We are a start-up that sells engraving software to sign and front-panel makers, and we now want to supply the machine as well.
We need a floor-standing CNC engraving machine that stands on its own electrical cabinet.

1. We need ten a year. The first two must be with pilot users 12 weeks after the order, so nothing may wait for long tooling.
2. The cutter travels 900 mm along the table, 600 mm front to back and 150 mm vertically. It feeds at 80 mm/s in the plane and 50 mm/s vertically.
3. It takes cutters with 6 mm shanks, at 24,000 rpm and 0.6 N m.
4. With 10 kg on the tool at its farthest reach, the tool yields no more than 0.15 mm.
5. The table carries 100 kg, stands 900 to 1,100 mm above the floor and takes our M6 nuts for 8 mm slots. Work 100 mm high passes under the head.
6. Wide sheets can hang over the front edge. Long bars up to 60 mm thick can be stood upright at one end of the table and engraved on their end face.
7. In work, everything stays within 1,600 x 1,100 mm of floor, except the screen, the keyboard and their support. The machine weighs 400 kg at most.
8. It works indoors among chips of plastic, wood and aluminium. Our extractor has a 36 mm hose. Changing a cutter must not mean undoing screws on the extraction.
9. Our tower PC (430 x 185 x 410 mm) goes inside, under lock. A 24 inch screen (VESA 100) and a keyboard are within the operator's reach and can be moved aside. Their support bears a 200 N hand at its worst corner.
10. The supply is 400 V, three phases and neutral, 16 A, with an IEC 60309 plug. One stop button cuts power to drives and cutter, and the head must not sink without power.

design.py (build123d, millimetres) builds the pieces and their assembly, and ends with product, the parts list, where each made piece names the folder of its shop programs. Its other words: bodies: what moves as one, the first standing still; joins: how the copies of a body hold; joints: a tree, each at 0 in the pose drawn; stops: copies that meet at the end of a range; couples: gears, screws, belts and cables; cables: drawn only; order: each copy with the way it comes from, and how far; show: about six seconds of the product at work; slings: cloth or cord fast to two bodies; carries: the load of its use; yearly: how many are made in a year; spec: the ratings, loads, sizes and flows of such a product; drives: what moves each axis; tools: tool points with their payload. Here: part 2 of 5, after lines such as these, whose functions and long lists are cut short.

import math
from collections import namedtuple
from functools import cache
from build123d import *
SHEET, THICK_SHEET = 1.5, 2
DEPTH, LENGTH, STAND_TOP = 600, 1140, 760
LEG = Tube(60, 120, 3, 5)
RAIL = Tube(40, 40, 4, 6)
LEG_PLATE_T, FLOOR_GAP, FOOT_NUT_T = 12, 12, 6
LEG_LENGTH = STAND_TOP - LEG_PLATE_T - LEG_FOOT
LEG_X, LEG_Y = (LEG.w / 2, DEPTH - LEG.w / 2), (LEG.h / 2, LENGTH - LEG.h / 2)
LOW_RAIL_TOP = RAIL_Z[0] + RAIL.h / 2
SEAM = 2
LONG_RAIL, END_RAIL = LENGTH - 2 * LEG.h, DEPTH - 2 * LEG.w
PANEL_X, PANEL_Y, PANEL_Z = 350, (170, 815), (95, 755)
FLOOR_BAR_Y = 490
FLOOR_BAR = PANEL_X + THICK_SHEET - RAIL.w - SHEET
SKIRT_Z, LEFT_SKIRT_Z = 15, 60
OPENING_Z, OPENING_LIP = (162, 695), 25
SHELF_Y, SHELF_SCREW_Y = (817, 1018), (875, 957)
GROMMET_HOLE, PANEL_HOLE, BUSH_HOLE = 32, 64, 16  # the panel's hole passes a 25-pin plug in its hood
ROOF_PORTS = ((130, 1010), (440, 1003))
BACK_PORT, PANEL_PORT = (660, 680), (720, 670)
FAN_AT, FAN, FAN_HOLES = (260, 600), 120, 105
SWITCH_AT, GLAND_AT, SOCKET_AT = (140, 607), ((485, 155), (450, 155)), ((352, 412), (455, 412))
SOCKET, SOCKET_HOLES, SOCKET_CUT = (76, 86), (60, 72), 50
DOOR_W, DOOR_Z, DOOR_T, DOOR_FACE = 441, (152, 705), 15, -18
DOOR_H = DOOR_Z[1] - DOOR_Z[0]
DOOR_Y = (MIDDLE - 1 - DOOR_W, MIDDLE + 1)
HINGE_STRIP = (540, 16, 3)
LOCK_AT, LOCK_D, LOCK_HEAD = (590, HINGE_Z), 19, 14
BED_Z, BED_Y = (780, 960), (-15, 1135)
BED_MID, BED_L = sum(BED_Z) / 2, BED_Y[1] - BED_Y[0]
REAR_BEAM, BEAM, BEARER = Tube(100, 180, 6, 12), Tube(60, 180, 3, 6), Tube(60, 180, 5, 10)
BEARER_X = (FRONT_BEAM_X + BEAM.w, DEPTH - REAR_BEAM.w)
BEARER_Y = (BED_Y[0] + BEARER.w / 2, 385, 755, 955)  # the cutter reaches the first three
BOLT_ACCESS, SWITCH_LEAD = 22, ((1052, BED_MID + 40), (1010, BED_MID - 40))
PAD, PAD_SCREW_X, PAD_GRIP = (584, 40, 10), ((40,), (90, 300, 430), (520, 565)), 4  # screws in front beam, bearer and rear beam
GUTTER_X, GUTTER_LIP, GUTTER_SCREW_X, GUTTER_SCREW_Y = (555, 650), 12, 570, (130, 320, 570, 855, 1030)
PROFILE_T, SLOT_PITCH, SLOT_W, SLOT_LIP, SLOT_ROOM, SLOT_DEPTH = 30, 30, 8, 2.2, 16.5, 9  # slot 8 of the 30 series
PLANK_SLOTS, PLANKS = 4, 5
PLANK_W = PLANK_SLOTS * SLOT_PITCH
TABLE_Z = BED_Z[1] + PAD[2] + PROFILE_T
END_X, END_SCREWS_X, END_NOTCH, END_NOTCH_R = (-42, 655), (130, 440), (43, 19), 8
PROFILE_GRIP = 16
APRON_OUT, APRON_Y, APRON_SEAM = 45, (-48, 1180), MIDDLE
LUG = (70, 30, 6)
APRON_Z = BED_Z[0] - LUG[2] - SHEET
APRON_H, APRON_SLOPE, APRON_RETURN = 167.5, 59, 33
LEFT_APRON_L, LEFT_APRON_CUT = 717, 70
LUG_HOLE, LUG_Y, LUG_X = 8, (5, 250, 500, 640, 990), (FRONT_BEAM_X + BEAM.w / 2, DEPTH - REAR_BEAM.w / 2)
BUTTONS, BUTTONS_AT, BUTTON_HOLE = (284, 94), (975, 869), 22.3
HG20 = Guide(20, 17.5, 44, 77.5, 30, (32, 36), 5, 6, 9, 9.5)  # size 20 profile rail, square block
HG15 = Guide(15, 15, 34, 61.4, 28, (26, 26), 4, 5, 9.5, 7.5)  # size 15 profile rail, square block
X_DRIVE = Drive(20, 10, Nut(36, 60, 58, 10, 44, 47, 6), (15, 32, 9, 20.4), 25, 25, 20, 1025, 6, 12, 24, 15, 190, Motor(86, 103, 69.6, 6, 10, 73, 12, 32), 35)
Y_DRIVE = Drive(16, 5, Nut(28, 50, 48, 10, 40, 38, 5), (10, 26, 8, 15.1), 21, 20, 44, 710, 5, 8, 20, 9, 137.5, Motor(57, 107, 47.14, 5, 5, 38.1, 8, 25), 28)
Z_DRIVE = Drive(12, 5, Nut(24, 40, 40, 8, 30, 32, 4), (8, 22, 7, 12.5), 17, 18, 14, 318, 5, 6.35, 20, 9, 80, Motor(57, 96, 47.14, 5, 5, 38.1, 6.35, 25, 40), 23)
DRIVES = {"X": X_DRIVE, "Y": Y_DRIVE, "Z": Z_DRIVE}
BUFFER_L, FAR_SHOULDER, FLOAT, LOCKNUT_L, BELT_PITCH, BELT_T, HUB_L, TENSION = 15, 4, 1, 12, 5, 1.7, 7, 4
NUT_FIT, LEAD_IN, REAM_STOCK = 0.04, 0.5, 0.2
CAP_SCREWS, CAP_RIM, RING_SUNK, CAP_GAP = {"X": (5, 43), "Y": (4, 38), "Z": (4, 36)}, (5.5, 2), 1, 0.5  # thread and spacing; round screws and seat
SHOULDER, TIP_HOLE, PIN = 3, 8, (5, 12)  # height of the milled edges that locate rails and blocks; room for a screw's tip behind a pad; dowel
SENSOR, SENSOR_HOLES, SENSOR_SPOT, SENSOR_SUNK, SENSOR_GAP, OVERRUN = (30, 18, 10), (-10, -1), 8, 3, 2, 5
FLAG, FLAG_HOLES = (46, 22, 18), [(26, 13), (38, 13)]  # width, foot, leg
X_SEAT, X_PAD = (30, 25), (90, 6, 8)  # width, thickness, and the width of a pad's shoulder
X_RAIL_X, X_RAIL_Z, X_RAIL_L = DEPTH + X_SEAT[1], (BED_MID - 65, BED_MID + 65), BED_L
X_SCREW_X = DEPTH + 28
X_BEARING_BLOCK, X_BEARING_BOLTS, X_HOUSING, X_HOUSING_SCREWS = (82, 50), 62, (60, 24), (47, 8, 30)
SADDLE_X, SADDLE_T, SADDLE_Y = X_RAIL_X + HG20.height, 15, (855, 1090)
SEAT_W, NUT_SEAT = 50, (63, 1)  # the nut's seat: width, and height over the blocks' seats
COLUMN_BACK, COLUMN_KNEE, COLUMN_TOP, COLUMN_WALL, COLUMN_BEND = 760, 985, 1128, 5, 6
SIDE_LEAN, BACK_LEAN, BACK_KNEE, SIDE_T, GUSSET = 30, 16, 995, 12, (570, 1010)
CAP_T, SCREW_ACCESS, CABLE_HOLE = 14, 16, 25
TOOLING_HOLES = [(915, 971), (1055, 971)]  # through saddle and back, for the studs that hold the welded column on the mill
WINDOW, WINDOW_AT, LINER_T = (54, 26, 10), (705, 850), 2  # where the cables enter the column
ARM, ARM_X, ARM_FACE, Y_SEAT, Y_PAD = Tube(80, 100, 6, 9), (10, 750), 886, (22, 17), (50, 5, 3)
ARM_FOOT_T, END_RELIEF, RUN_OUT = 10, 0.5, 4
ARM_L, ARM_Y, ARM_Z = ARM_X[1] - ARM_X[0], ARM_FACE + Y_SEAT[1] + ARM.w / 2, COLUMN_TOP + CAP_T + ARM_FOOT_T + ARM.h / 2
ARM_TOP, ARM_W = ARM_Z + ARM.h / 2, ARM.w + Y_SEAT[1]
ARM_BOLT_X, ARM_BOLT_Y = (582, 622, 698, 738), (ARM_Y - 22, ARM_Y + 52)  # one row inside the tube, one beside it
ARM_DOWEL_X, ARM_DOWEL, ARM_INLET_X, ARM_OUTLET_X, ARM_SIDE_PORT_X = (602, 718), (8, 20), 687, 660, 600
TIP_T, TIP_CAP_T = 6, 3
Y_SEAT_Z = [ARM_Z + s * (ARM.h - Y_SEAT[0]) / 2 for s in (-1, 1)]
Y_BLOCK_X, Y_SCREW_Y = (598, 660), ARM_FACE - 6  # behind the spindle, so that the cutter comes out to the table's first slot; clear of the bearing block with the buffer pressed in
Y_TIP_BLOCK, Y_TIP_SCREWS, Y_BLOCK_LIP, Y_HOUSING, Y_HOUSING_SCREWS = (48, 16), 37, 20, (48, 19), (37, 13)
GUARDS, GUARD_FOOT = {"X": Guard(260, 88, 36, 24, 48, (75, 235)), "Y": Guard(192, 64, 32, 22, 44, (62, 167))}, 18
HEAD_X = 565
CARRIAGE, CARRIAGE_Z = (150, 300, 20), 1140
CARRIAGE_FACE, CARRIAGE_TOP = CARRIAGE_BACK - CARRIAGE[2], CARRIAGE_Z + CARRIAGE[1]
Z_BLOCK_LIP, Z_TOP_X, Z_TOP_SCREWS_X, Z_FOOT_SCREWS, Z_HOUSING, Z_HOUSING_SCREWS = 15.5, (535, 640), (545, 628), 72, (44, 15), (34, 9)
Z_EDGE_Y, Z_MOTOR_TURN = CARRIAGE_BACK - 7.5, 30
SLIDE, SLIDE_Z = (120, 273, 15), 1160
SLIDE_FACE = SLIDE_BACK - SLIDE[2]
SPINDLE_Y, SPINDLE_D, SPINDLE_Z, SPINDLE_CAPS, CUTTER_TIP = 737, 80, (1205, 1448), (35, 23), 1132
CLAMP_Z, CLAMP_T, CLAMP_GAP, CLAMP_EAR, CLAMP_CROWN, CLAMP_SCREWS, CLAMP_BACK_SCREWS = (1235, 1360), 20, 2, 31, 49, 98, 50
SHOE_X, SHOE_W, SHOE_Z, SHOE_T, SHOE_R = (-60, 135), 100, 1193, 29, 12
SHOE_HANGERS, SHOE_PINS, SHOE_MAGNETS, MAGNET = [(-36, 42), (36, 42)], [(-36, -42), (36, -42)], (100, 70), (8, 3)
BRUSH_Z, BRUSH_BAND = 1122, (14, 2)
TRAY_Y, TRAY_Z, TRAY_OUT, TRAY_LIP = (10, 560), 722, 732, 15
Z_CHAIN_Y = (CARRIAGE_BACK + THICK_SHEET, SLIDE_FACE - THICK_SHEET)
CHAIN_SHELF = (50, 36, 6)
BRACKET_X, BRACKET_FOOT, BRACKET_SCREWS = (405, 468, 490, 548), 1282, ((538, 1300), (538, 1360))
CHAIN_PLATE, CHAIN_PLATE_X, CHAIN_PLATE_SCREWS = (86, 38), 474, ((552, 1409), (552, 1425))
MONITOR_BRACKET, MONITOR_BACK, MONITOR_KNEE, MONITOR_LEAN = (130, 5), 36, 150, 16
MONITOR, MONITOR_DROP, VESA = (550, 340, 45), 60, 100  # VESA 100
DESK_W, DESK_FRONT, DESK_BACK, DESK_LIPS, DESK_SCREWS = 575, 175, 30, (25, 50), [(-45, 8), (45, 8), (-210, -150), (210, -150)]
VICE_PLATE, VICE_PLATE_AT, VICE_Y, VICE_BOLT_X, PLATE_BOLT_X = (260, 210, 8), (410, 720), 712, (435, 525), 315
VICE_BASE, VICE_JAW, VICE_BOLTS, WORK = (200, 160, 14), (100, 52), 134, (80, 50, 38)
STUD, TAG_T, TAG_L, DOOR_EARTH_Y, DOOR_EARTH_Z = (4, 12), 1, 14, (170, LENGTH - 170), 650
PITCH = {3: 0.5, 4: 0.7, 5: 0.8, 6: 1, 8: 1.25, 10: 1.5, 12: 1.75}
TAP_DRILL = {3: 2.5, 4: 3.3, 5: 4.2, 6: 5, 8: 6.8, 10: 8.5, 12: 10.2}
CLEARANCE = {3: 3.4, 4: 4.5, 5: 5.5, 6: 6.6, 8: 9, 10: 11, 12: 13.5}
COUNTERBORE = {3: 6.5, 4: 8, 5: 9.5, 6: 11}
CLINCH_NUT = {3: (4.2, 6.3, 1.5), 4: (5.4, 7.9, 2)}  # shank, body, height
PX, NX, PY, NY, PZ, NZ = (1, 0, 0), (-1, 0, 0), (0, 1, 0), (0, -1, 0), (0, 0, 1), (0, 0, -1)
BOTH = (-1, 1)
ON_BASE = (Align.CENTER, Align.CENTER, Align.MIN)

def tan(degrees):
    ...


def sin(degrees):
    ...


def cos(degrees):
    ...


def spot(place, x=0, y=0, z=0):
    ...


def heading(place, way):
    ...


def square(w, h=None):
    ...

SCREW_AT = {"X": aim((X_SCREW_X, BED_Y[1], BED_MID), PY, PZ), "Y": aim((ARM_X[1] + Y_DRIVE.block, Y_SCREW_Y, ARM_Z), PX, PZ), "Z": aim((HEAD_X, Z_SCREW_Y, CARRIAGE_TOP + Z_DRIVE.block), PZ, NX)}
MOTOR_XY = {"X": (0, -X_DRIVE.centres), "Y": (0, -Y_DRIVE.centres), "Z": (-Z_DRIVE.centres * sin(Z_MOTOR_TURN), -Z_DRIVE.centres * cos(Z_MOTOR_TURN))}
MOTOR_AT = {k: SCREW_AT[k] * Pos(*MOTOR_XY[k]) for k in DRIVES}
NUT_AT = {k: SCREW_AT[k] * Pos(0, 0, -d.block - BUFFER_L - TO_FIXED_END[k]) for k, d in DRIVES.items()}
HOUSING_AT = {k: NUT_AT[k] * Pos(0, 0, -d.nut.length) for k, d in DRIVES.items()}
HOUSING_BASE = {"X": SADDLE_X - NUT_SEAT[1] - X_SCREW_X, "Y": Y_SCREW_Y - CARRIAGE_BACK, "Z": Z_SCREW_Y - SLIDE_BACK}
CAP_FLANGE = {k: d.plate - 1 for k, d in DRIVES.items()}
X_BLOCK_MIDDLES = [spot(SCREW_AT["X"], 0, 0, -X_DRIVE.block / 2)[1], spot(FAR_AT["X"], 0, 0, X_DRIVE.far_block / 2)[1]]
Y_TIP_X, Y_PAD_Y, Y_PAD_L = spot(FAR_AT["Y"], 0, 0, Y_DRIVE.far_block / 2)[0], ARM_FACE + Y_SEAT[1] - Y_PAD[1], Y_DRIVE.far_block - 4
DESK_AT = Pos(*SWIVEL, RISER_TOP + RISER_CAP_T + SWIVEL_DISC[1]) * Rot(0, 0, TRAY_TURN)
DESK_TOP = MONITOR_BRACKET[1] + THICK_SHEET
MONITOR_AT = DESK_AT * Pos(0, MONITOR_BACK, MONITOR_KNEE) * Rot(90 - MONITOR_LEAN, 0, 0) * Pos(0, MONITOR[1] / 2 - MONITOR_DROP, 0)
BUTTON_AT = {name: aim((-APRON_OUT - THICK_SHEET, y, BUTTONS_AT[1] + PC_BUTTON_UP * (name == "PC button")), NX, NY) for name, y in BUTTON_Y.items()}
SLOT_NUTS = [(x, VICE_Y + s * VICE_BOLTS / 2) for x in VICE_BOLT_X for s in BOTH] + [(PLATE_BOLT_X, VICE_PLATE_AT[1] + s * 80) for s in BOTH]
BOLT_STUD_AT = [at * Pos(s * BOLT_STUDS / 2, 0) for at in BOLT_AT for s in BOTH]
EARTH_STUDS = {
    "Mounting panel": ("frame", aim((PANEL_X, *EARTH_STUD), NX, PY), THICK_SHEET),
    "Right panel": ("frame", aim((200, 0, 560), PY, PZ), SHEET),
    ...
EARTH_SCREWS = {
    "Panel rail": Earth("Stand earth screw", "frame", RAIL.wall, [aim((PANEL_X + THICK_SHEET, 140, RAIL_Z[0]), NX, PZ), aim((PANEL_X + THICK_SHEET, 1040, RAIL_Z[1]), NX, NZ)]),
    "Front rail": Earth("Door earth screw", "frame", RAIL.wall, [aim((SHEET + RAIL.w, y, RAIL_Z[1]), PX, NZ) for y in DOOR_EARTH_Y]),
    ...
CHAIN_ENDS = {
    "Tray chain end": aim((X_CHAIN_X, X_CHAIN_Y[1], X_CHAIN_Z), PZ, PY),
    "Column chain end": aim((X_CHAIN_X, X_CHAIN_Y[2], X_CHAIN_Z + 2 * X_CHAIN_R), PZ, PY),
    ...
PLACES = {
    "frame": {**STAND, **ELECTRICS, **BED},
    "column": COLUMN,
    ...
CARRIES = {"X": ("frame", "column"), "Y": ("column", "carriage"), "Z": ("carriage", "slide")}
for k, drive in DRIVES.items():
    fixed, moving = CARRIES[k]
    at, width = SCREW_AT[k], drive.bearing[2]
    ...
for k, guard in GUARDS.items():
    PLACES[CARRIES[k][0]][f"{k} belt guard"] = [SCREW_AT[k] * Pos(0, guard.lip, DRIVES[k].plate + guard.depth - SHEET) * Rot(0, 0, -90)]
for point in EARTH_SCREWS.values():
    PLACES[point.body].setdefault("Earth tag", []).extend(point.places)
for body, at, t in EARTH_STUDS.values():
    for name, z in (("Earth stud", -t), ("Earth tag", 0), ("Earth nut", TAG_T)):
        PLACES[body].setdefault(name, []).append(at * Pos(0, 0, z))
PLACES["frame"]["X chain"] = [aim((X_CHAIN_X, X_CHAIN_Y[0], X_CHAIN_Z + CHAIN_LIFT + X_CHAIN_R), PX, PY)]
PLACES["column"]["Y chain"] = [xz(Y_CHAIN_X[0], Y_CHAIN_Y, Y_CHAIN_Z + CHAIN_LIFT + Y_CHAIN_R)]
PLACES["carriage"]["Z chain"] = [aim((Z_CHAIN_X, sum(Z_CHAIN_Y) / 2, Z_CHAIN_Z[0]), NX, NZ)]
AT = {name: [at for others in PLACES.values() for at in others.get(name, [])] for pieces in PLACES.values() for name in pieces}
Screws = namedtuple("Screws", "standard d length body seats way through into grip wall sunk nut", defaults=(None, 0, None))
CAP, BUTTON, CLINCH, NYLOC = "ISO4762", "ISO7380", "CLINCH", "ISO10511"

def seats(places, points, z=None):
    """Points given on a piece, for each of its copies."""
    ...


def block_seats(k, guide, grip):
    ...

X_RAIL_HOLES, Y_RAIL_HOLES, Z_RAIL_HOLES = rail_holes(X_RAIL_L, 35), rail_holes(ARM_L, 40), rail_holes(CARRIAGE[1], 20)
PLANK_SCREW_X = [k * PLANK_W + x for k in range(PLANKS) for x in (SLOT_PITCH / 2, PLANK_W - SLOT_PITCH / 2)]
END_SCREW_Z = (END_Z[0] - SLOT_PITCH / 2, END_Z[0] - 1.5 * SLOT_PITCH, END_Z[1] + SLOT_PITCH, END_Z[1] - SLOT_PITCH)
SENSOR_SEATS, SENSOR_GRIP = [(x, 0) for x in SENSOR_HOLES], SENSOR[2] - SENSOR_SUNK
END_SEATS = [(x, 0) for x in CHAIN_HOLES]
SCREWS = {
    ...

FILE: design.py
    **{point.screw: Screws(BUTTON, 4, 8, point.body, seats(point.places, [(0, 0, TAG_T)]), heading(point.places[0], NZ), [], [into], TAG_T, point.wall) for into, point in EARTH_SCREWS.items()},
    "Front bed bolt": Screws(CAP, 12, 35, "frame", [(LEG_X[0], y, BED_Z[0] + BEAM.wall) for y in LEG_Y], NZ, ["Front beam", "Bed pad"], ["Leg plate"], BED_Z[0] + BEAM.wall - STAND_TOP, LEG_PLATE_T),
    "Rear bed bolt": Screws(CAP, 12, 40, "frame", [(LEG_X[1], y, BED_Z[0] + REAR_BEAM.wall) for y in LEG_Y], NZ, ["Rear beam"], ["Leg plate"], BED_Z[0] + REAR_BEAM.wall - STAND_TOP, LEG_PLATE_T),
    "Gutter screw": Screws(BUTTON, 4, 8, "frame", [(GUTTER_SCREW_X, y, BED_Z[1] + SHEET) for y in GUTTER_SCREW_Y], NZ, ["Chip gutter"], ["Rear beam"], SHEET, REAR_BEAM.wall),
    **{name: Screws(CAP, 5, 10, "frame", [(x, y, BED_Z[1] + PAD_GRIP) for x in row for y in BEARER_Y], NZ, ["Table pad", "End pad"], into, PAD_GRIP, size.wall, PAD[2] - PAD_GRIP)
       for row, (name, into, size) in zip(PAD_SCREW_X, (("Front pad screw", ["Front beam"], BEAM), ("Pad screw", ["Bearer", "End bearer"], BEARER), ("Rear pad screw", ["Rear beam"], REAR_BEAM)))},
    "Plank screw": Screws(CAP, 5, 25, "frame", [(x, y, TABLE_Z - PROFILE_T + PROFILE_GRIP) for x in PLANK_SCREW_X for y in BEARER_Y], NZ, ["Table plank"], ["Table pad", "End pad"], PROFILE_GRIP, PAD[2], PROFILE_T - PROFILE_GRIP),
    "End profile screw": Screws(CAP, 5, 25, "frame", [(x, BED_Y[0] - PROFILE_GRIP, z) for x in END_SCREWS_X for z in END_SCREW_Z], PY, ["Upper end profile", "Lower end profile"], ["End bearer"], PROFILE_GRIP, BEARER.wall, PROFILE_T - PROFILE_GRIP),
    "Apron screw": Screws(BUTTON, 5, 8, "frame", seats(AT["Apron lug"], [(0, 0, -SHEET)]), PZ, ["Right apron", "Button apron", "End apron"], ["Apron lug"], SHEET, LUG[2]),
    "Button panel screw": Screws(BUTTON, 3, 6, "frame", seats(AT["Button panel"], [(k * (BUTTONS[0] / 2 - 7), s * (BUTTONS[1] / 2 - 6), 0) for k in (-1, 0, 1) for s in BOTH]), PX, ["Button panel"], ["Button apron"], THICK_SHEET, SHEET, nut=CLINCH),
    "Vice bolt": Screws(CAP, 6, 30, "frame", [(x, y, TABLE_Z + VICE_PLATE[2] + VICE_BASE[2]) for x, y in SLOT_NUTS[:4]], NZ, ["Vice", "Vice plate"], ["Slot nut"], VICE_PLATE[2] + VICE_BASE[2] + 0.5, 7),
    "Vice plate screw": Screws(BUTTON, 6, 16, "frame", [(x, y, TABLE_Z + VICE_PLATE[2]) for x, y in SLOT_NUTS[4:]], NZ, ["Vice plate"], ["Slot nut"], VICE_PLATE[2] + 0.5, 7),
    # X axis
    "X rail screw": Screws(CAP, 5, 20, "frame", seats(AT["X rail"], [(x, 0) for x in X_RAIL_HOLES], HG20.seat), NX, [], ["X rail seat"], HG20.seat),
    "X bearing bolt": Screws(CAP, 6, 45, "frame", [(X_SCREW_X + 14, y, BED_MID + s * X_BEARING_BOLTS / 2) for y in X_BLOCK_MIDDLES for s in BOTH],
                             NX, ["X bearing block", "X end block"], ["X screw pad"], X_SCREW_X + 14 - DEPTH - X_PAD[1], X_PAD[1], X_BEARING_BLOCK[1] - (X_SCREW_X + 14 - DEPTH)),
    "X plate screw": Screws(CAP, 8, 20, "frame", [(DEPTH + X_SEAT[1] / 2, BED_Y[1] + X_DRIVE.plate, z) for z in X_RAIL_Z], NY, ["X motor plate"], ["X rail seat"], X_DRIVE.plate),
    "X switch screw": Screws(CAP, 3, 12, "frame", seats(AT["X switch"], SENSOR_SEATS, SENSOR_GRIP), NX, ["X switch"], ["Rear beam"], SENSOR_GRIP, REAR_BEAM.wall, SENSOR_SUNK),
    "X flag screw": Screws(BUTTON, 4, 8, "column", seats(AT["Switch flag"][:1], FLAG_HOLES, THICK_SHEET), NZ, ["Switch flag"], ["X nut housing"], THICK_SHEET),
    "X block screw": Screws(CAP, 5, 20, "column", block_seats("X", HG20, SADDLE_T), NX, ["Saddle"], ["X block"], SADDLE_T, HG20.thread),
    "X housing screw": Screws(CAP, 6, 25, "column", seats([HOUSING_AT["X"]], [(s * X_HOUSING_SCREWS[0] / 2, HOUSING_BASE["X"] + SADDLE_T + NUT_SEAT[1], z) for s in BOTH for z in X_HOUSING_SCREWS[1:]]), NX, ["Saddle"], ["X nut housing"], SADDLE_T + NUT_SEAT[1]),
    # Y axis
    "Arm bolt": Screws(CAP, 8, 30, "column", [(x, ARM_BOLT_Y[0], ARM_TOP - ARM.h + ARM.wall) for x in ARM_BOLT_X], NZ, ["Arm tube", "Arm foot"], ["Column cap"], ARM.wall + ARM_FOOT_T, CAP_T),
    "Foot bolt": Screws(CAP, 8, 20, "column", [(x, ARM_BOLT_Y[1], ARM_TOP - ARM.h) for x in ARM_BOLT_X], NZ, ["Arm foot"], ["Column cap"], ARM_FOOT_T, CAP_T),
    "Y rail screw": Screws(CAP, 4, 16, "column", seats(AT["Y rail"], [(x, 0) for x in Y_RAIL_HOLES], HG15.seat), PY, [], ["Upper Y seat", "Lower Y seat"], HG15.seat),
    "Y end block screw": Screws(CAP, 5, 40, "column", [(Y_TIP_X, Y_SCREW_Y - Y_TIP_BLOCK[1], ARM_Z + s * Y_TIP_SCREWS / 2) for s in BOTH], PY, ["Y end block"], ["Y screw pad"], Y_PAD_Y - Y_SCREW_Y + Y_TIP_BLOCK[1], Y_PAD[1]),
    "Y plate screw": Screws(CAP, 6, 35, "column", [(ARM_X[1] + Y_DRIVE.block + Y_DRIVE.plate, ARM_FACE + Y_SEAT[1] / 2, z) for z in Y_SEAT_Z], NX, ["Y motor plate", "Y bearing block"], ["Upper Y seat", "Lower Y seat"], Y_DRIVE.block + Y_DRIVE.plate),
    "Y switch screw": Screws(CAP, 3, 12, "column", seats(AT["Y switch"], SENSOR_SEATS, SENSOR_GRIP), NZ, ["Y switch"], ["Y bearing block"], SENSOR_GRIP, None, SENSOR_SUNK),
    "Y flag screw": Screws(BUTTON, 4, 10, "carriage", seats(AT["Switch flag"][1:], FLAG_HOLES, THICK_SHEET), NY, ["Switch flag"], ["Carriage"], THICK_SHEET),
    "Y block screw": Screws(CAP, 4, 12, "carriage", block_seats("Y", HG15, 8), PY, ["Carriage"], ["Y block"], 8, HG15.thread, CARRIAGE[2] + SHOULDER - 8),
    "Y housing screw": Screws(CAP, 6, 16, "carriage", seats([HOUSING_AT["Y"]], [(s * Y_HOUSING_SCREWS[0] / 2, HOUSING_BASE["Y"] + 7, Y_HOUSING_SCREWS[1]) for s in BOTH]), PY, ["Carriage"], ["Y nut housing"], 7, None, CARRIAGE[2] - 7),
    # Z axis
    "Z rail screw": Screws(CAP, 4, 20, "carriage", seats(AT["Z rail"], [(x, 0) for x in Z_RAIL_HOLES], HG15.seat), PY, [], ["Carriage"], HG15.seat),
    "Z end block screw": Screws(CAP, 5, 25, "carriage", [(HEAD_X + s * Z_FOOT_SCREWS / 2, Z_EDGE_Y, CARRIAGE_Z - Z_DRIVE.far_block) for s in BOTH], PZ, ["Z end block"], ["Carriage"], Z_DRIVE.far_block),
    "Z plate screw": Screws(CAP, 5, 35, "carriage", [(x, Z_EDGE_Y, CARRIAGE_TOP + Z_DRIVE.block + Z_DRIVE.plate) for x in Z_TOP_SCREWS_X], NZ, ["Z motor plate", "Z bearing block"], ["Carriage"], Z_DRIVE.block + Z_DRIVE.plate),
    "Z switch screw": Screws(CAP, 3, 12, "carriage", seats(AT["Z switch"], SENSOR_SEATS, SENSOR_GRIP), PY, ["Z switch"], ["Z bearing block"], SENSOR_GRIP, None, SENSOR_SUNK),
    "Bracket screw": Screws(BUTTON, 4, 10, "carriage", [(x, Z_CHAIN_Y[0], z) for x, z in BRACKET_SCREWS], NY, ["Chain bracket"], ["Carriage"], THICK_SHEET),
    "Z block screw": Screws(CAP, 4, 12, "slide", block_seats("Z", HG15, 8), PY, ["Slide"], ["Z block"], 8, HG15.thread, SLIDE[2] - 8),
    "Z housing screw": Screws(CAP, 5, 16, "slide", seats([HOUSING_AT["Z"]], [(s * Z_HOUSING_SCREWS[0] / 2, HOUSING_BASE["Z"] + 7, Z_HOUSING_SCREWS[1]) for s in BOTH]), PY, ["Slide"], ["Z nut housing"], 7, None, SLIDE[2] - 7),
    "Clamp back screw": Screws(CAP, 6, 20, "slide", [(HEAD_X + s * CLAMP_BACK_SCREWS / 2, SLIDE_FACE + 8, z + CLAMP_T / 2) for z in CLAMP_Z for s in BOTH], NY, ["Slide"], ["Spindle clamp"], 8, None, SLIDE[2] - 8),
    "Clamp screw": Screws(CAP, 6, 45, "slide", seats(AT["Clamp cap"], [(s * CLAMP_SCREWS / 2, -CLAMP_EAR, CLAMP_T / 2) for s in BOTH]), PY, ["Clamp cap"], ["Spindle clamp"], CLAMP_EAR + CLAMP_GAP / 2),
    "Shoe screw": Screws(CAP, 5, 40, "slide", seats(AT["Dust shoe"], SHOE_HANGERS, 12), PZ, ["Dust shoe"], ["Spindle clamp"], CLAMP_Z[0] - SHOE_Z - 12, None, 12),
    "Shoe pinch screw": Screws(CAP, 5, 12, "slide", seats(AT["Dust shoe"], [(s * 10, -12 - math.sqrt((SPINDLE_D / 2) ** 2 - 8.1 ** 2), SHOE_T - 8) for s in BOTH]), PY, [], ["Dust shoe"], 1.17, 14),
    "Right brush screw": Screws(BUTTON, 3, 8, "slide", seats(AT["Brush band"], [(s * 30, -SHOE_W / 2 - BRUSH_BAND[1], BRUSH_BAND[0] / 2) for s in BOTH]), PY, ["Brush band"], ["Shoe floor"], BRUSH_BAND[1]),
    "Front brush screw": Screws(BUTTON, 3, 8, "slide", seats(AT["Brush band"], [(SHOE_X[0] - BRUSH_BAND[1], s * 22, BRUSH_BAND[0] / 2) for s in BOTH]), PX, ["Brush band"], ["Shoe floor"], BRUSH_BAND[1]),
    "Chain plate screw": Screws(BUTTON, 4, 10, "slide", [(x, Z_CHAIN_Y[1], z) for x, z in CHAIN_PLATE_SCREWS], PY, ["Chain plate"], ["Slide"], THICK_SHEET),
    # Console
    "Desk screw": Screws(BUTTON, 4, 6, "desk", seats([DESK_AT], DESK_SCREWS, DESK_TOP), NZ, ["Keyboard tray"], ["Monitor bracket"], THICK_SHEET, MONITOR_BRACKET[1]),
    "Monitor screw": Screws(BUTTON, 4, 12, "desk", seats([MONITOR_AT], square(VESA), -MONITOR_BRACKET[1]), heading(MONITOR_AT, PZ), ["Monitor bracket"], ["Monitor"], MONITOR_BRACKET[1]),
}
for k, drive in DRIVES.items():
    nut, motor, inward = drive.nut, drive.motor, heading(SCREW_AT[k], NZ)
    SCREWS[f"{k} nut screw"] = Screws(CAP, nut.bolt, {6: 20, 5: 20, 4: 16}[nut.bolt], CARRIES[k][1], seats([NUT_AT[k]], square(nut.circle * sin(45)), 0), inward, [f"{k} ball nut"], [f"{k} nut housing"], nut.flange_t)
    SCREWS[f"{k} cap screw"] = Screws(CAP, CAP_SCREWS[k][0], 16, CARRIES[k][0], seats(AT[f"{k} bearing cap"], [(s * CAP_SCREWS[k][1] / 2, 0) for s in BOTH], 0), inward,
                                      [f"{k} bearing cap"], [f"{k} bearing block"], CAP_FLANGE[k] + CAP_GAP, drive.block if k == "Z" else None)
    SCREWS[f"{k} motor screw"] = Screws(BUTTON, motor.bolt, 25 if k == "X" else 20, CARRIES[k][0], seats([MOTOR_AT[k]], square(motor.holes), drive.plate), inward, [], [f"{k} stator"], drive.plate, motor.flange, nut=NYLOC)
for k, guard in GUARDS.items():
    feet = [(x, s * (guard.width + GUARD_FOOT) / 2) for x in guard.screws for s in BOTH]
    SCREWS[f"{k} guard screw"] = Screws(BUTTON, 4, 6, CARRIES[k][0], seats(AT[f"{k} belt guard"], feet, 2 * SHEET - guard.depth), heading(SCREW_AT[k], NZ), [f"{k} belt guard"], [f"{k} motor plate"], SHEET, DRIVES[k].plate)
for name, body, under, into, wall in (
    ("Tray chain end", "frame", [], "Chain tray", THICK_SHEET), ("Column chain end", "column", [], "Chain shelf", CHAIN_SHELF[2]), ("Arm chain end", "column", [], "Arm tube", ARM.wall),
    ("Shelf chain end", "carriage", [], "Chain bracket", THICK_SHEET), ("Carriage chain end", "carriage", ["Chain bracket"], "Carriage", None), ("Slide chain end", "slide", [], "Chain plate", THICK_SHEET),
):
    thin = wall == THICK_SHEET
    SCREWS[f"{name} screw"] = Screws(BUTTON, 4, 12 if under or thin else 10, body, seats(AT[name], END_SEATS, 3), heading(CHAIN_ENDS[name], NZ), under, [into], 3 + THICK_SHEET * len(under), wall, nut=NYLOC if thin else None)
NUTS = {name.replace("screw", "nut"): row for name, row in SCREWS.items() if row.nut}
for name, row in SCREWS.items():
    AT[name] = PLACES[row.body][name] = [Location(Plane(seat, z_dir=-Vector(row.way))) for seat in row.seats]
for name, row in NUTS.items():
    AT[name] = PLACES[row.body][name] = [Location(Plane(seat, z_dir=row.way)) * Pos(0, 0, row.grip + row.wall) for seat in row.seats]

# at, way: where and which way the drill enters; tap: depth of the thread; core: depth of the tap drill.
Bore = namedtuple("Bore", "at way d depth tap core", defaults=(0, 0))


def within(box, start, way, near, far):
    """The stretch from near to far along a line that lies inside the box, if any."""
    for p, w, low, high in zip(start, way, box.min, box.max):
        if abs(w) < 1e-6:
            if not low < p < high:
                return None
        else:
            a, b = sorted(((low - p) / w, (high - p) / w))
            near, far = max(near, a), min(far, b)
    return (near, far) if far - near > 0.2 else None


def bores(name, box):
    """The screw holes of a piece, in its own coordinates."""
    found = {}
    for row in (row for row in SCREWS.values() if name in row.through + row.into):
        if name in row.through:
            stretches = [(CLEARANCE[row.d], -row.sunk, row.grip)] + [(COUNTERBORE.get(row.d), -row.sunk, 0)] * bool(row.sunk)
        elif row.nut:
            stretches = [(CLINCH_NUT[row.d][0] if row.nut == CLINCH else CLEARANCE[row.d], row.grip, row.grip + row.wall)]
        else:
            stretches = [(row.d, row.grip, row.grip + 1)]
        for back in (at.inverse() for at in AT[name]):
            way = Vector(heading(back, row.way))
            for start in (Vector(spot(back, *seat)) for seat in row.seats):
                for d, near, far in stretches:
                    if span := within(box, start, way, near, far):
                        at = tuple(round(v, 9) + 0 for v in start + way * span[0])
                        tap = 0 if name in row.through or row.nut else row.wall or math.ceil(row.length - row.grip + 1.5 * PITCH[d])
                        core = math.ceil(tap + 2 * PITCH[d]) if tap and not row.wall else 0
                        found[at, d] = Bore(at, tuple(round(v, 14) + 0 for v in way), d, tap or round(span[1] - span[0], 9), tap, core)
    return list(found.values())


def screw_holes(piece, name, bought=False):
    """Clearance holes, counterbores and tapped holes for the screws that pass or enter this piece."""
    sizes = {}
    for hole in bores(name, piece.part.bounding_box()):
        sizes.setdefault((hole.d, hole.depth), []).append(Location(Plane(hole.at, z_dir=hole.way)))
        if hole.core and not bought:
            sizes.setdefault((TAP_DRILL[hole.d], hole.core), []).append(Location(Plane(hole.at, z_dir=hole.way)))
    for (d, depth), places in sizes.items():
        with Locations(*places):
            Cylinder(d / 2, depth, align=ON_BASE, mode=Mode.SUBTRACT)


def stud_holes(name, *more):
    """Holes (x, y, d) in a sheet for its earth stud, and for self-clinching studs at more places."""
    return [(*spot(AT[name][0].inverse() * at)[:2], STUD[0]) for at in (EARTH_STUDS[name][1], *more)]


def block(x, y, z, mode=Mode.ADD):
    """A box between two values on each axis; a single number is a width about the origin."""
    low, high = zip(*(v if isinstance(v, tuple) else (-v / 2, v / 2) for v in (x, y, z)))
    with Locations(low):
        Box(*(b - a for a, b in zip(low, high)), align=Align.MIN, mode=mode)


def rod(d, z, at=(0, 0), mode=Mode.ADD):
    """A cylinder between two heights."""
    with Locations((*at, z[0])):
        Cylinder(d / 2, z[1] - z[0], align=ON_BASE, mode=mode)


def cross_rod(d, start, way, length, mode=Mode.ADD):
    with Locations(Plane(start, z_dir=way)):
        Cylinder(d / 2, length, align=ON_BASE, mode=mode)


def sink(holes):
    """Plain holes, given as Bores; under a blind reamed one, the drill goes on to the core's depth."""
    for hole in holes:
        cross_rod(hole.d, hole.at, hole.way, hole.depth, Mode.SUBTRACT)
        if hole.core:
            r = (hole.d - REAM_STOCK) / 2
            point = outline((0, 0), (r, 0), (r, hole.core), (0, hole.core + r * tan(31)))
            revolve(Location(Plane(hole.at, z_dir=hole.way)) * (Plane.XZ * point), Axis(hole.at, hole.way), mode=Mode.SUBTRACT)


def outline(*corners):
    """A sketch through corners (x, y) or (x, y, radius)."""
    with BuildSketch() as sketch:
        Polygon(*(c[:2] for c in corners), align=None)
        for x, y, r in (c for c in corners if len(c) > 2):
            fillet(sketch.vertices().sort_by_distance((x, y, 0))[0], r)
    return sketch.sketch


def rectangle(x, y, r=0):
    return outline(*((a, b, r)[:3 if r else 2] for a, b in ((x[0], y[0]), (x[1], y[0]), (x[1], y[1]), (x[0], y[1]))))


def setback(t, angle=90, r=None):
    """From the end of a bend to the outer corner that it rounds."""
    return ((r or t) + t) * tan(abs(angle) / 2)


def fold(plane, a, b, t, angle, leg, r=None):
    """A flange on the sheet's edge from a to b, with the sheet to the right; a positive angle folds up. leg: its length, or its outline. Gives the flange's own plane."""
    r, start, end = r or t, plane.from_local_coords(a), plane.from_local_coords(b)
    edge, width = Plane(start, end - start, plane.z_dir), (end - start).length
    hinge = Axis(edge.from_local_coords((0, 0, t + r if angle > 0 else -r)), edge.x_dir * (1 if angle > 0 else -1))
    revolve(Face(Wire.make_polygon([edge.from_local_coords(p) for p in ((0, 0, 0), (width, 0, 0), (width, 0, t), (0, 0, t))])), hinge, abs(angle))
    flange = Plane(hinge.position + (start - hinge.position).rotate(Axis((0, 0, 0), hinge.direction), abs(angle)), edge.x_dir, edge.z_dir.rotate(Axis((0, 0, 0), hinge.direction), abs(angle)))
    extrude(flange * (outline(*leg) if isinstance(leg, list) else rectangle((0, width), (0, leg))), t, dir=flange.z_dir)
    return flange


def cut_out(t, rounds=(), windows=()):
    """Round holes (x, y, d) and windows (x, y, w, h, r) through a sheet that lies on z = 0."""
    for x, y, d in rounds:
        rod(d, (0, t), (x, y), Mode.SUBTRACT)
    for x, y, w, h, r in windows:
        extrude(rectangle((x - w / 2, x + w / 2), (y - h / 2, y + h / 2), r), t, dir=PZ, mode=Mode.SUBTRACT)


# ==== Made pieces: stand

def tube(name, size, length, extra=(), mitres=()):
    """Sawn box section along z. extra: further Bores; mitres: (z, slope in x, the side that is cut away)."""
    start, end = length if isinstance(length, tuple) else (0, length)
    with BuildPart() as piece:
        with BuildSketch(Plane.XY.offset(start)):
            RectangleRounded(size.w, size.h, size.r)
            RectangleRounded(size.w - 2 * size.wall, size.h - 2 * size.wall, size.r - size.wall, mode=Mode.SUBTRACT)
        extrude(amount=end - start)
        for z, slope, side in mitres:
            split(bisect_by=Plane((0, 0, z), z_dir=(slope * side, 0, -side)))
        sink(extra)
        screw_holes(piece, name)
    return piece.part


def plate(name, shape, t, rounds=(), windows=()):
    """Flat piece on z = 0 with its cut-outs and screw holes."""
    with BuildPart() as piece:
        extrude(shape, t, dir=PZ)
        cut_out(t, rounds, windows)
        screw_holes(piece, name)
    return piece.part


def centred(w, h, r=0):
    return rectangle((-w / 2, w / 2), (-h / 2, h / 2), r)


def wall_hole(name, size, point, way, d):
    """A hole through one wall of a tube, entered at a point of the assembly."""
    back = AT[name][0].inverse()
    return Bore(tuple(round(v, 3) for v in spot(back, *point)), tuple(round(v) for v in heading(back, way)), d, size.wall)


def vent(size, z):
    """Lets the air out of a tube that is welded shut."""
    return [Bore((0, size.h / 2, z), NY, 5, size.wall)]


@cache
def make_right_front_leg():
    return tube("Right front leg", LEG, LEG_LENGTH)


@cache
def make_left_front_leg():
    return tube("Left front leg", LEG, LEG_LENGTH)


@cache
def make_rear_leg():
    return tube("Rear leg", LEG, LEG_LENGTH)


@cache
def make_leg_plate():
    """Closes a leg; tapped for the foot below and the bed's bolt above."""
    return plate("Leg plate", centred(LEG.w, LEG.h, LEG.r), LEG_PLATE_T)


@cache
def make_front_rail():
    return tube("Front rail", RAIL, LONG_RAIL)


@cache
def make_rear_rail():
    return tube("Rear rail", RAIL, LONG_RAIL)


@cache
def make_end_rail():
    return tube("End rail", RAIL, END_RAIL)


@cache
def make_panel_rail():
    return tube("Panel rail", RAIL, LENGTH - 2 * RAIL.w)


FLOOR_BAR_VENT = vent(RAIL, FLOOR_BAR / 2)


@cache
def make_floor_bar():
    return tube("Floor bar", RAIL, FLOOR_BAR, FLOOR_BAR_VENT)


@cache
def make_right_panel():
    """Carries the isolator and the mains glands."""
    return plate("Right panel", rectangle((LEG.w + SEAM, DEPTH - LEG.w - SEAM), (SKIRT_Z, STAND_TOP - SEAM), 2), SHEET, [(*SWITCH_AT, 12), *((x, z, 16.2) for x, z in GLAND_AT), *stud_holes("Right panel")])


@cache
def make_left_panel():
    """Carries the two sockets."""
    return plate("Left panel", rectangle((LEG.w + SEAM, DEPTH - LEG.w - SEAM), (LEFT_SKIRT_Z, STAND_TOP - SEAM), 2), SHEET, [(x, z, SOCKET_CUT) for x, z in SOCKET_AT] + stud_holes("Left panel"))


@cache
def make_back_panel():
    grille = [(FAN_AT[0], FAN_AT[1] + k * 11, 2 * round(math.sqrt(56 ** 2 - (k * 11) ** 2)) - 6, 7, 3) for k in range(-4, 5)]
    return plate("Back panel", rectangle((LEG.h + SEAM, LENGTH - LEG.h - SEAM), (LEFT_SKIRT_Z, STAND_TOP - SEAM), 2), SHEET, [(*BACK_PORT, GROMMET_HOLE), *stud_holes("Back panel")], grille)

@cache
def make_roof():
    """Keeps chips out of the electrics; notched round the legs."""
    x, y = (SEAM, LEG.w + SEAM, DEPTH - LEG.w - SEAM, DEPTH - SEAM), (SEAM, LEG.h + SEAM, LENGTH - LEG.h - SEAM, LENGTH - SEAM)
    corners = [(x[i], y[j], 2) for i, j in ((1, 0), (2, 0), (2, 1), (3, 1), (3, 2), (2, 2), (2, 3), (1, 3), (1, 2), (0, 2), (0, 1), (1, 1))]
    return plate("Roof", outline(*corners), SHEET, [(*port, GROMMET_HOLE) for port in ROOF_PORTS] + stud_holes("Roof"))


@cache
def make_sill():
    half, top = LONG_RAIL / 2 - 1, OPENING_Z[0] - SKIRT_Z - setback(SHEET)
    with BuildPart() as piece:
        extrude(rectangle((-half, half), (0, top)), SHEET)
        fold(Plane.XY, (-half, top), (half, top), SHEET, 90, OPENING_LIP - setback(SHEET))
        screw_holes(piece, "Sill")
    return piece.part


@cache
def make_lintel():
    half, foot = LONG_RAIL / 2 - 1, setback(SHEET)
    with BuildPart() as piece:
        extrude(rectangle((-half, half), (foot, STAND_TOP - OPENING_Z[1])), SHEET)
        fold(Plane.XY, (half, foot), (-half, foot), SHEET, 90, OPENING_LIP - foot)
        screw_holes(piece, "Lintel")
    return piece.part


@cache
def make_pc_shelf():
    x, edge = (3 * SEAM, DEPTH - 3 * SEAM), setback(THICK_SHEET)
    with BuildPart() as piece:
        extrude(rectangle(x, (edge, SHELF_Y[1] - SHELF_Y[0])), THICK_SHEET)
        fold(Plane.XY, (PANEL_X - 10, edge), (x[0], edge), THICK_SHEET, 90, 12)
        screw_holes(piece, "PC shelf")
    return piece.part


@cache
def make_chain_tray():
    edge, width, length = setback(THICK_SHEET), TRAY_OUT - DEPTH - SHEET, TRAY_Y[1] - TRAY_Y[0]
    with BuildPart() as piece:
        extrude(rectangle((edge, width - edge), (0, length)), THICK_SHEET)
        fold(Plane.XY, (edge, 0), (edge, length), THICK_SHEET, 90, STAND_TOP - SEAM - TRAY_Z - edge)
        fold(Plane.XY, (width - edge, length), (width - edge, 0), THICK_SHEET, 90, TRAY_LIP - edge)
        screw_holes(piece, "Chain tray")
    return piece.part


@cache
def make_mounting_panel():
    w, h, notch = PANEL_Y[1] - PANEL_Y[0], PANEL_Z[1] - PANEL_Z[0], [FLOOR_BAR_Y - PANEL_Y[0] + s * (RAIL.w / 2 + 6) for s in BOTH]
    top = LOW_RAIL_TOP + 6 - PANEL_Z[0]
    shape = outline((0, 0, 3), (notch[0], 0), (notch[0], top, 3), (notch[1], top, 3), (notch[1], 0), (w, 0, 3), (w, h, 3), (0, h, 3))
    return plate("Mounting panel", shape, THICK_SHEET, [(PANEL_PORT[0] - PANEL_Y[0], PANEL_PORT[1] - PANEL_Z[0], PANEL_HOLE), *stud_holes("Mounting panel")])


def door(rounds):
    """A shallow pan."""
    e = setback(SHEET)
    corners = [(e, e), (e, DOOR_H - e), (DOOR_W - e, DOOR_H - e), (DOOR_W - e, e)]
    with BuildPart() as piece:
        extrude(outline(*corners), SHEET, dir=PZ)
        for a, b in zip(corners, corners[1:] + corners[:1]):
            fold(Plane.XY, a, b, SHEET, 90, DOOR_T - e)
        cut_out(SHEET, rounds)
    return piece.part


@cache
def make_right_door():
    """Bolted behind sill and lintel from the inside; the left door's lock catches behind its edge."""
    return door(stud_holes("Right door", *BOLT_STUD_AT))


@cache
def make_left_door():
    return door([(LOCK_AT[0] - DOOR_Y[1], LOCK_AT[1] - DOOR_Z[0], LOCK_D + 0.3), *stud_holes("Left door")])


@cache
def make_hinge_strip():
    """Welded inside a door's edge; takes the hinge's screws."""
    return plate("Hinge strip", centred(*HINGE_STRIP[:2]), HINGE_STRIP[2])


# ==== Made pieces: bed, table, aprons

BEAM_ACCESS = {name: [wall_hole(name, size, (x, y, BED_Z[1]), NZ, BOLT_ACCESS) for y in LEG_Y] for name, size, x in (("Front beam", BEAM, LEG_X[0]), ("Rear beam", REAR_BEAM, LEG_X[1]))}
BEAM_ACCESS["Rear beam"] += [wall_hole("Rear beam", REAR_BEAM, (x, *at), way, BUSH_HOLE) for x, at, way in zip((DEPTH, BEARER_X[1]), SWITCH_LEAD, (NX, PX))]
BEAM_ACCESS["Rear beam"] += [wall_hole("Rear beam", REAR_BEAM, (DEPTH, y, z), NX, TIP_HOLE) for _, y, z in SCREWS["X bearing bolt"].seats]


@cache
def make_rear_beam():
    """Takes the arm's whole overturning moment."""
    return tube("Rear beam", REAR_BEAM, BED_L, BEAM_ACCESS["Rear beam"])


@cache
def make_front_beam():
    return tube("Front beam", BEAM, BED_L, BEAM_ACCESS["Front beam"])


@cache
def make_bearer():
    return tube("Bearer", BEARER, BEARER_X[1] - BEARER_X[0])


@cache
def make_end_bearer():
    return tube("End bearer", BEARER, BEARER_X[1] - BEARER_X[0])


# edge: where the shoulder's wall stands across the bar; the shoulder is the narrower side.
# faced: its far end is milled too, and sawn back at the root so that the cutter runs out above the tube.
Seat = namedtuple("Seat", "length width t edge faced", defaults=(False,))
SEATS = {
    "X rail seat": Seat(BED_L, *X_SEAT, -HG20.rail_w / 2),
    "X screw pad": Seat(X_DRIVE.block, *X_PAD[:2], X_PAD[2] - X_PAD[0] / 2),
    "Upper Y seat": Seat(ARM_L, *Y_SEAT, Y_SEAT[0] / 2 - HG15.rail_w, True),
    "Lower Y seat": Seat(ARM_L, *Y_SEAT, HG15.rail_w - Y_SEAT[0] / 2, True),
    "Y screw pad": Seat(Y_PAD_L, *Y_PAD[:2], Y_PAD[2] - Y_PAD[0] / 2),
}


def welded_seat(name):
    """A bar whose face at z = 0 and shoulder are milled for a rail or a bearing block once it is welded on."""
    length, width, t, edge, faced = SEATS[name]
    with BuildPart() as piece:
        block((0, length), width, (-t, 0))
        block((0, length), (edge, width / 2) if edge > 0 else (-width / 2, edge), (0, SHOULDER))
        if faced:
            extrude(Plane.XZ * outline((length - END_RELIEF, -t), (length, -t), (length, RUN_OUT - t)), width, both=True, mode=Mode.SUBTRACT)
        screw_holes(piece, name)
    return piece.part


@cache
def make_x_rail_seat():
    return welded_seat("X rail seat")


@cache
def make_x_screw_pad():
    """Milled with the rail seats, so that the screw lies in line with the rails."""
    return welded_seat("X screw pad")


@cache
def make_chip_gutter():
    """Keeps chips off the X rails and screw; notched round the table pads."""
    edge, root, clear = GUTTER_X[1] - setback(SHEET), (DEPTH + PAD[0]) / 2 + SEAM, PAD[1] / 2 + SEAM
    notches = [corner for y in BEARER_Y[:0:-1] for corner in ((GUTTER_X[0], y + clear, 2), (root, y + clear, 2), (root, y - clear, 2), (GUTTER_X[0], y - clear, 2))]
    first = BEARER_Y[0] + clear
    with BuildPart() as piece:
        extrude(outline((edge, BED_Y[0] + SEAM), (edge, BED_Y[1] - SEAM), (GUTTER_X[0], BED_Y[1] - SEAM, 2), *notches, (GUTTER_X[0], first, 2), (root, first, 2), (root, BED_Y[0] + SEAM, 2)), SHEET, dir=PZ)
        fold(Plane.XY, (edge, BED_Y[1] - SEAM), (edge, BED_Y[0] + SEAM), SHEET, 90, GUTTER_LIP - setback(SHEET))
        screw_holes(piece, "Chip gutter")
    return piece.part


@cache
def make_apron_lug():
    return plate("Apron lug", rectangle((-LUG_HOLE, LUG[0] - LUG_HOLE), (-LUG[1] / 2, LUG[1] / 2), 3), LUG[2])


@cache
def make_table_pad():
    """Skimmed on the bed by the machine's own spindle, which makes the table parallel to X and Y and cancels the arm's sag."""
    return plate("Table pad", centred(*PAD[:2]), PAD[2])


@cache
def make_end_pad():
    """Beyond the cutter's reach; faced to the gap under a straightedge that lies on the skimmed pads."""
    return plate("End pad", centred(*PAD[:2]), PAD[2])


def profile_section(slots):
    """Outline and hollows of a slotted profile, about its middle."""
    half, t, edge = slots * SLOT_PITCH / 2, PROFILE_T / 2, 1
    side = [(SLOT_W / 2, 0), (SLOT_W / 2, SLOT_LIP), (SLOT_ROOM / 2, SLOT_LIP), (SLOT_ROOM / 2, SLOT_DEPTH - (SLOT_ROOM - SLOT_W) / 2), (SLOT_W / 2, SLOT_DEPTH)]
    slot = [(-u, v) for u, v in side] + side[::-1]
    centres = [(k + 0.5) * SLOT_PITCH - half for k in range(slots)]
    top = [(edge - half, t), *((c + u, t - v) for c in centres for u, v in slot), (half - edge, t), (half, t - edge), *((half - v, -u) for u, v in slot), (half, edge - t)]
    quarter = [(4.7, t - SLOT_LIP), (4.7, 9.4), (8.5, 5.6)]
    right = quarter + [(u, -v) for u, v in quarter[::-1]]
    return top + [(-x, -y) for x, y in top], [[(c + SLOT_PITCH / 2 + u, v) for u, v in right + [(-u, -v) for u, v in right]] for c in centres[:-1]]


def end_notch():
    """What the upper end profile loses to the apron's slope: corners (x, z)."""
    top = PLANK_W / 2
    return [(top, END_NOTCH[0]), (top - END_NOTCH[1], END_NOTCH[0], END_NOTCH_R), (top - END_NOTCH[1] - END_NOTCH[0], 0), (top, 0)]


def profile(name, slots, length, notch=None):
    rim, hollows = profile_section(slots)
    with BuildPart() as piece:
        with BuildSketch():
            Polygon(*rim, align=None)
            for hollow in hollows:
                Polygon(*hollow, align=None, mode=Mode.SUBTRACT)
        extrude(amount=length)
        if notch:
            extrude(Plane.XZ * outline(*notch), PROFILE_T, both=True, mode=Mode.SUBTRACT)
        screw_holes(piece, name)
    return piece.part


@cache
def make_table_plank():
    return profile("Table plank", PLANK_SLOTS, BED_L)


@cache
def make_upper_end_profile():
    return profile("Upper end profile", PLANK_SLOTS, END_X[1] - END_X[0], end_notch())


@cache
def make_lower_end_profile():
    return profile("Lower end profile", PLANK_SLOTS - 1, END_X[1] - END_X[0])


def apron(name, x, mitre=0, cut=0, windows=()):
    """Upright face from x[0] to x[1], with a slope above and a return below. mitre: -1 or 1, the end that turns the corner; cut: the far lower corner."""
    foot, top = setback(SHEET), APRON_H - setback(SHEET, 45)
    slope, under = APRON_SLOPE - setback(SHEET, 45), APRON_RETURN - foot
    left, right = x[0] + SHEET * (mitre < 0), x[1] - 2 * SHEET * (mitre > 0)
    with BuildPart() as piece:
        extrude(outline((x[0], foot), (x[1] - cut, foot), *[(x[1], foot + cut)] * bool(cut), (x[1], top), (x[0], top)), SHEET)
        w, inset = right - left, slope * sin(45)
        fold(Plane.XY, (left, top), (right, top), SHEET, 45, [(0, 0), (w, 0), (w - inset * (mitre > 0), slope), (inset * (mitre < 0), slope)])
        w -= cut
        fold(Plane.XY, (right - cut, foot), (left, foot), SHEET, 90, [(0, 0), (w, 0), (w - under * (mitre < 0), under), (under * (mitre > 0), under)])
        cut_out(SHEET, windows=windows)
        screw_holes(piece, name)
    return piece.part


@cache
def make_right_apron():
    return apron("Right apron", (0, APRON_SEAM - 1 - APRON_Y[0]))


@cache
def make_button_apron():
    return apron("Button apron", (0, APRON_Y[1] - APRON_SEAM), 1, windows=[(BUTTONS_AT[0] - APRON_SEAM, BUTTONS_AT[1] - APRON_Z, BUTTONS[0] - 26, BUTTONS[1] - 26, 5)])


@cache
def make_end_apron():
    """Also covers the X belt."""
    return apron("End apron", (SHEET, LEFT_APRON_L), -1, LEFT_APRON_CUT)


@cache
def make_button_panel():
    return plate("Button panel", centred(*BUTTONS, 2), THICK_SHEET, [(at.position.Y - BUTTONS_AT[0], at.position.Z - BUTTONS_AT[1], BUTTON_HOLE) for at in BUTTON_AT.values()])


@cache
def make_vice_plate():
    return plate("Vice plate", centred(*VICE_PLATE[:2], 3), VICE_PLATE[2])


# ==== Made pieces: column and arm

COLUMN_H, KNEE_H = COLUMN_TOP - BED_Z[0], COLUMN_KNEE - BED_Z[0]
NECK_Y = SADDLE_Y[1] - (COLUMN_TOP - COLUMN_KNEE) * tan(SIDE_LEAN)
# The upper seat's upper wall hangs on the blocks while the screws go in.
BLOCK_SEATS = (X_RAIL_Z[0] - BED_Z[0], X_RAIL_Z[1] - BED_Z[0] - (SEAT_W - HG20.block_w) / 2)
NUT_SEAT_Y = BED_MID - BED_Z[0]
SADDLE_STUDS = [Bore((y - SADDLE_Y[0], z - BED_Z[0], SADDLE_T), NZ, CLEARANCE[6], SADDLE_T + SHOULDER) for y, z in TOOLING_HOLES]
NECK_X = COLUMN_BACK - (COLUMN_TOP - BACK_KNEE) * tan(BACK_LEAN)


@cache
def make_saddle():
    """The column's front wall; the X blocks and the nut are screwed to it."""
    w, cheek = SADDLE_Y[1] - SADDLE_Y[0], ARM_FACE + SIDE_T - SADDLE_Y[0]
    shape = outline((0, 0, 5), (w, 0), (w, KNEE_H), (NECK_Y - SADDLE_Y[0], COLUMN_H), (cheek, COLUMN_H), (cheek, KNEE_H), (0, KNEE_H, 5))
    with BuildPart() as piece:
        extrude(Plane.XY.offset(SADDLE_T) * shape, SADDLE_T + SHOULDER, dir=NZ)
        for y in BLOCK_SEATS:
            block((0, w), (y - SEAT_W / 2, y + SEAT_W / 2), (-SHOULDER, 0), Mode.SUBTRACT)
        block((0, w), (NUT_SEAT_Y - NUT_SEAT[0] / 2, NUT_SEAT_Y + NUT_SEAT[0] / 2), (-SHOULDER, -NUT_SEAT[1]), Mode.SUBTRACT)
        sink(SADDLE_STUDS)
        screw_holes(piece, "Saddle")
    return piece.part


@cache
def make_column_cheek():
    """The column's right wall, which runs forward under the arm as a gusset."""
    back = COLUMN_BACK - SADDLE_X
    shape = outline((SADDLE_T, 0), (back, 0), (back, BACK_KNEE - BED_Z[0], 2 * COLUMN_BEND), (NECK_X - SADDLE_X, COLUMN_H), (GUSSET[0] - SADDLE_X, COLUMN_H), (0, GUSSET[1] - BED_Z[0], 10), (0, KNEE_H + 0.5), (SADDLE_T, KNEE_H + 0.5))
    return plate("Column cheek", shape, SIDE_T, windows=[(WINDOW_AT[0] - SADDLE_X, WINDOW_AT[1] - BED_Z[0], *WINDOW)])


@cache
def make_column_side():
    w, e = COLUMN_BACK - SADDLE_X - SADDLE_T, setback(COLUMN_WALL, SIDE_LEAN, COLUMN_BEND)
    leg = (COLUMN_TOP - COLUMN_KNEE) / cos(SIDE_LEAN) - e
    with BuildPart() as piece:
        extrude(rectangle((0, w), (0, KNEE_H - e)), COLUMN_WALL)
        fold(Plane.XY, (0, KNEE_H - e), (w, KNEE_H - e), COLUMN_WALL, SIDE_LEAN, [(0, 0), (w, 0), (w, 7), (w - COLUMN_BACK + NECK_X, leg), (0, leg)], COLUMN_BEND)
    return piece.part


@cache
def make_column_back():
    """Closes the box; a bit holder reaches the saddle's screws through its holes."""
    w, e = SADDLE_Y[1] - ARM_FACE, COLUMN_BEND * tan(BACK_LEAN / 2)
    knee, leg = BACK_KNEE - BED_Z[0] - e, (COLUMN_TOP - BACK_KNEE - COLUMN_WALL * sin(BACK_LEAN)) / cos(BACK_LEAN) - e
    top = w - (BACK_KNEE - e - COLUMN_KNEE) * tan(SIDE_LEAN)
    inside = [(y - ARM_FACE, z - BED_Z[0]) for name in ("X block screw", "X housing screw") for _, y, z in SCREWS[name].seats if y > ARM_FACE]
    with BuildPart() as piece:
        extrude(outline((0, -8), (w, -8), (w, KNEE_H), (top, knee), (0, knee)), COLUMN_WALL)
        fold(Plane.XY, (0, knee), (top, knee), COLUMN_WALL, -BACK_LEAN, [(0, 0), (top, 0), (NECK_Y - ARM_FACE, leg), (0, leg)], COLUMN_BEND)
        cut_out(COLUMN_WALL, [(y, z, SCREW_ACCESS) for y, z in inside] + [(y - ARM_FACE, z - BED_Z[0], CLEARANCE[8]) for y, z in TOOLING_HOLES])
    return piece.part


# The dowels' holes are reamed through foot and cap together, once the arm is set square to X.
CAP_DOWELS, FOOT_DOWELS = ([Bore((x - GUSSET[0], ARM_BOLT_Y[1] - ARM_FACE, t), NZ, ARM_DOWEL[0], t) for x in ARM_DOWEL_X] for t in (CAP_T, ARM_FOOT_T))


def arm_flange(name, t, start):
    """One of the two milled plates between column and arm."""
    rounds = [(*hole.at[:2], hole.d) for hole in CAP_DOWELS] + [(ARM_INLET_X - GUSSET[0], ARM_Y - ARM_FACE, CABLE_HOLE)]
    return plate(name, rectangle((0, ARM_X[1] - GUSSET[0]), (start, round(NECK_Y) + 6 - ARM_FACE), 5), t, rounds)


@cache
def make_column_cap():
    return arm_flange("Column cap", CAP_T, 0)


@cache
def make_arm_foot():
    return arm_flange("Arm foot", ARM_FOOT_T, Y_SEAT[1])


@cache
def make_chain_shelf():
    return plate("Chain shelf", centred(*CHAIN_SHELF[:2]), CHAIN_SHELF[2])


ARM_PORTS = [wall_hole("Arm tube", ARM, *hole) for hole in (
    ((ARM_INLET_X, ARM_Y, ARM_TOP - ARM.h), PZ, CABLE_HOLE), ((ARM_OUTLET_X, ARM_Y, ARM_TOP), NZ, CABLE_HOLE), ((ARM_SIDE_PORT_X, ARM_Y + ARM.w / 2, ARM_Z), NY, BUSH_HOLE),
    *((spot(at), NZ, BUSH_HOLE) for at in AT["Access plug"]), *(((x, ARM_Y - ARM.w / 2, z), PY, TIP_HOLE) for x, _, z in SCREWS["Y end block screw"].seats))]


@cache
def make_arm_tube():
    """Ends just short of its rail seats, so that the bearing block stands on their milled ends."""
    return tube("Arm tube", ARM, ARM_L - END_RELIEF, ARM_PORTS)


@cache
def make_upper_y_seat():
    return welded_seat("Upper Y seat")


@cache
def make_lower_y_seat():
    return welded_seat("Lower Y seat")


@cache
def make_y_screw_pad():
    return welded_seat("Y screw pad")


@cache
def make_tip_plate():
    return plate("Tip plate", centred(ARM_W, ARM.h, 2), TIP_T)


@cache
def make_tip_cap():
    return plate("Tip cap", centred(ARM_W - 3, ARM.h - 3, 3), TIP_CAP_T)


def belt_guard(k):
    """A hat section with its two ends folded shut."""
    (length, width, depth, _, heel, _), e = GUARDS[k], setback(SHEET)
    half, wall = width / 2 - e, depth - 2 * e
    with BuildPart() as piece:
        extrude(rectangle((e, length - e), (-half, half)), SHEET)
        for a, b in (((e, half), (length - e, half)), ((length - e, -half), (e, -half))):
            side = fold(Plane.XY, a, b, SHEET, -90, wall)
            x = (heel, length - 2 * e) if a[1] > 0 else (0, length - 2 * e - heel)  # the feet stop short of the plate's bolts
            fold(side, (x[0], wall), (x[1], wall), SHEET, 90, GUARD_FOOT - SHEET)
        for a, b in (((e, -half), (e, half)), ((length - e, half), (length - e, -half))):
            fold(Plane.XY, a, b, SHEET, -90, wall)
        screw_holes(piece, f"{k} belt guard")
    return piece.part


@cache
def make_x_belt_guard():
    return belt_guard("X")


@cache
def make_y_belt_guard():
    return belt_guard("Y")


# ==== Made pieces: bearing blocks, nut housings and motor plates, each about its screw's axis

def bored_block(name, shape, t, bore, depth=None, through=None, below=False):
    """A block with a bore from its top (or from below) that ends on a shoulder, and a lead-in."""
    with BuildPart() as piece:
        extrude(shape, t, dir=PZ)
        rod(through or bore, (0, t), mode=Mode.SUBTRACT)
        if depth:
            rod(bore, (0, depth) if below else (t - depth, t), mode=Mode.SUBTRACT)
        mouth = piece.edges().filter_by(GeomType.CIRCLE).filter_by(lambda edge: abs(edge.radius - bore / 2) < 0.001).sort_by(Axis.Z)
        chamfer(mouth[0 if below else -1], LEAD_IN)
        screw_holes(piece, name)
    return piece.part


def bearing_block(k, shape):
    """Holds the pair of angular contact bearings, sunk below its face."""
    d = DRIVES[k]
    return bored_block(f"{k} bearing block", shape, d.block, d.bearing[1], 2 * d.bearing[2] + RING_SUNK, d.shoulder)


def cap_size(k):
    return CAP_SCREWS[k][1] + 2 * CAP_RIM[0], DRIVES[k].bearing[1] + 2 * CAP_RIM[1]


def spigot(k):
    """Its diameter and height."""
    return DRIVES[k].bearing[1] - 0.1, RING_SUNK + CAP_GAP


def bearing_cap(k):
    """Its spigot clamps the outer rings; the flange stays clear of the block, whatever the pair measures."""
    (d, high), t = spigot(k), CAP_FLANGE[k]
    with BuildPart() as piece:
        extrude(centred(*cap_size(k), 4), t)
        rod(d, (t, t + high))
        cut_out(t + high, [(0, 0, DRIVES[k].shoulder + 1)])
        screw_holes(piece, f"{k} bearing cap")
    return piece.part


def end_block(k, shape, play=0):
    """Holds the bearing at the screw's free end; its outer ring finds its own place along the seat."""
    d = DRIVES[k]
    return bored_block(f"{k} end block", shape, d.far_block, d.bearing[1] + play, d.far_block - FAR_SHOULDER, d.shoulder, below=True)


def nut_housing(k, size, bevel=0):
    nut, half = DRIVES[k].nut, size[0] / 2
    side = [(half, HOUSING_BASE[k], 2), (half, bevel - size[1], 2)] + [(half - bevel, -size[1], 2)] * bool(bevel)
    return bored_block(f"{k} nut housing", outline(*side, *((-x, y, r) for x, y, r in side[::-1])), nut.length - nut.flange_t, nut.d + NUT_FIT)


def motor_plate(k, shape):
    """Carries the motor, in slots that tension the belt; notched round the bearing cap."""
    d, (mx, my), (wide, high) = DRIVES[k], MOTOR_XY[k], cap_size(k)
    with BuildPart() as piece:
        with BuildSketch():
            add(shape)
            add(rectangle((-wide / 2 - 1, wide / 2 + 1), (-high / 2 - 1, high), 5), mode=Mode.SUBTRACT)
            with Locations((mx, my)):
                SlotCenterToCenter(TENSION, d.motor.pilot + 0.4, rotation=90, mode=Mode.SUBTRACT)
                with GridLocations(d.motor.holes, d.motor.holes, 2, 2):
                    SlotCenterToCenter(TENSION, CLEARANCE[d.motor.bolt], rotation=90, mode=Mode.SUBTRACT)
        extrude(amount=d.plate)
        screw_holes(piece, f"{k} motor plate")
    return piece.part


def x_block_outline():
    beam = DEPTH - X_SCREW_X
    return rectangle((-X_BEARING_BLOCK[0] / 2, X_BEARING_BLOCK[0] / 2), (beam + X_PAD[1], beam + X_BEARING_BLOCK[1]), 1)


@cache
def make_x_bearing_block():
    return bearing_block("X", x_block_outline())


@cache
def make_x_end_block():
    return end_block("X", x_block_outline())
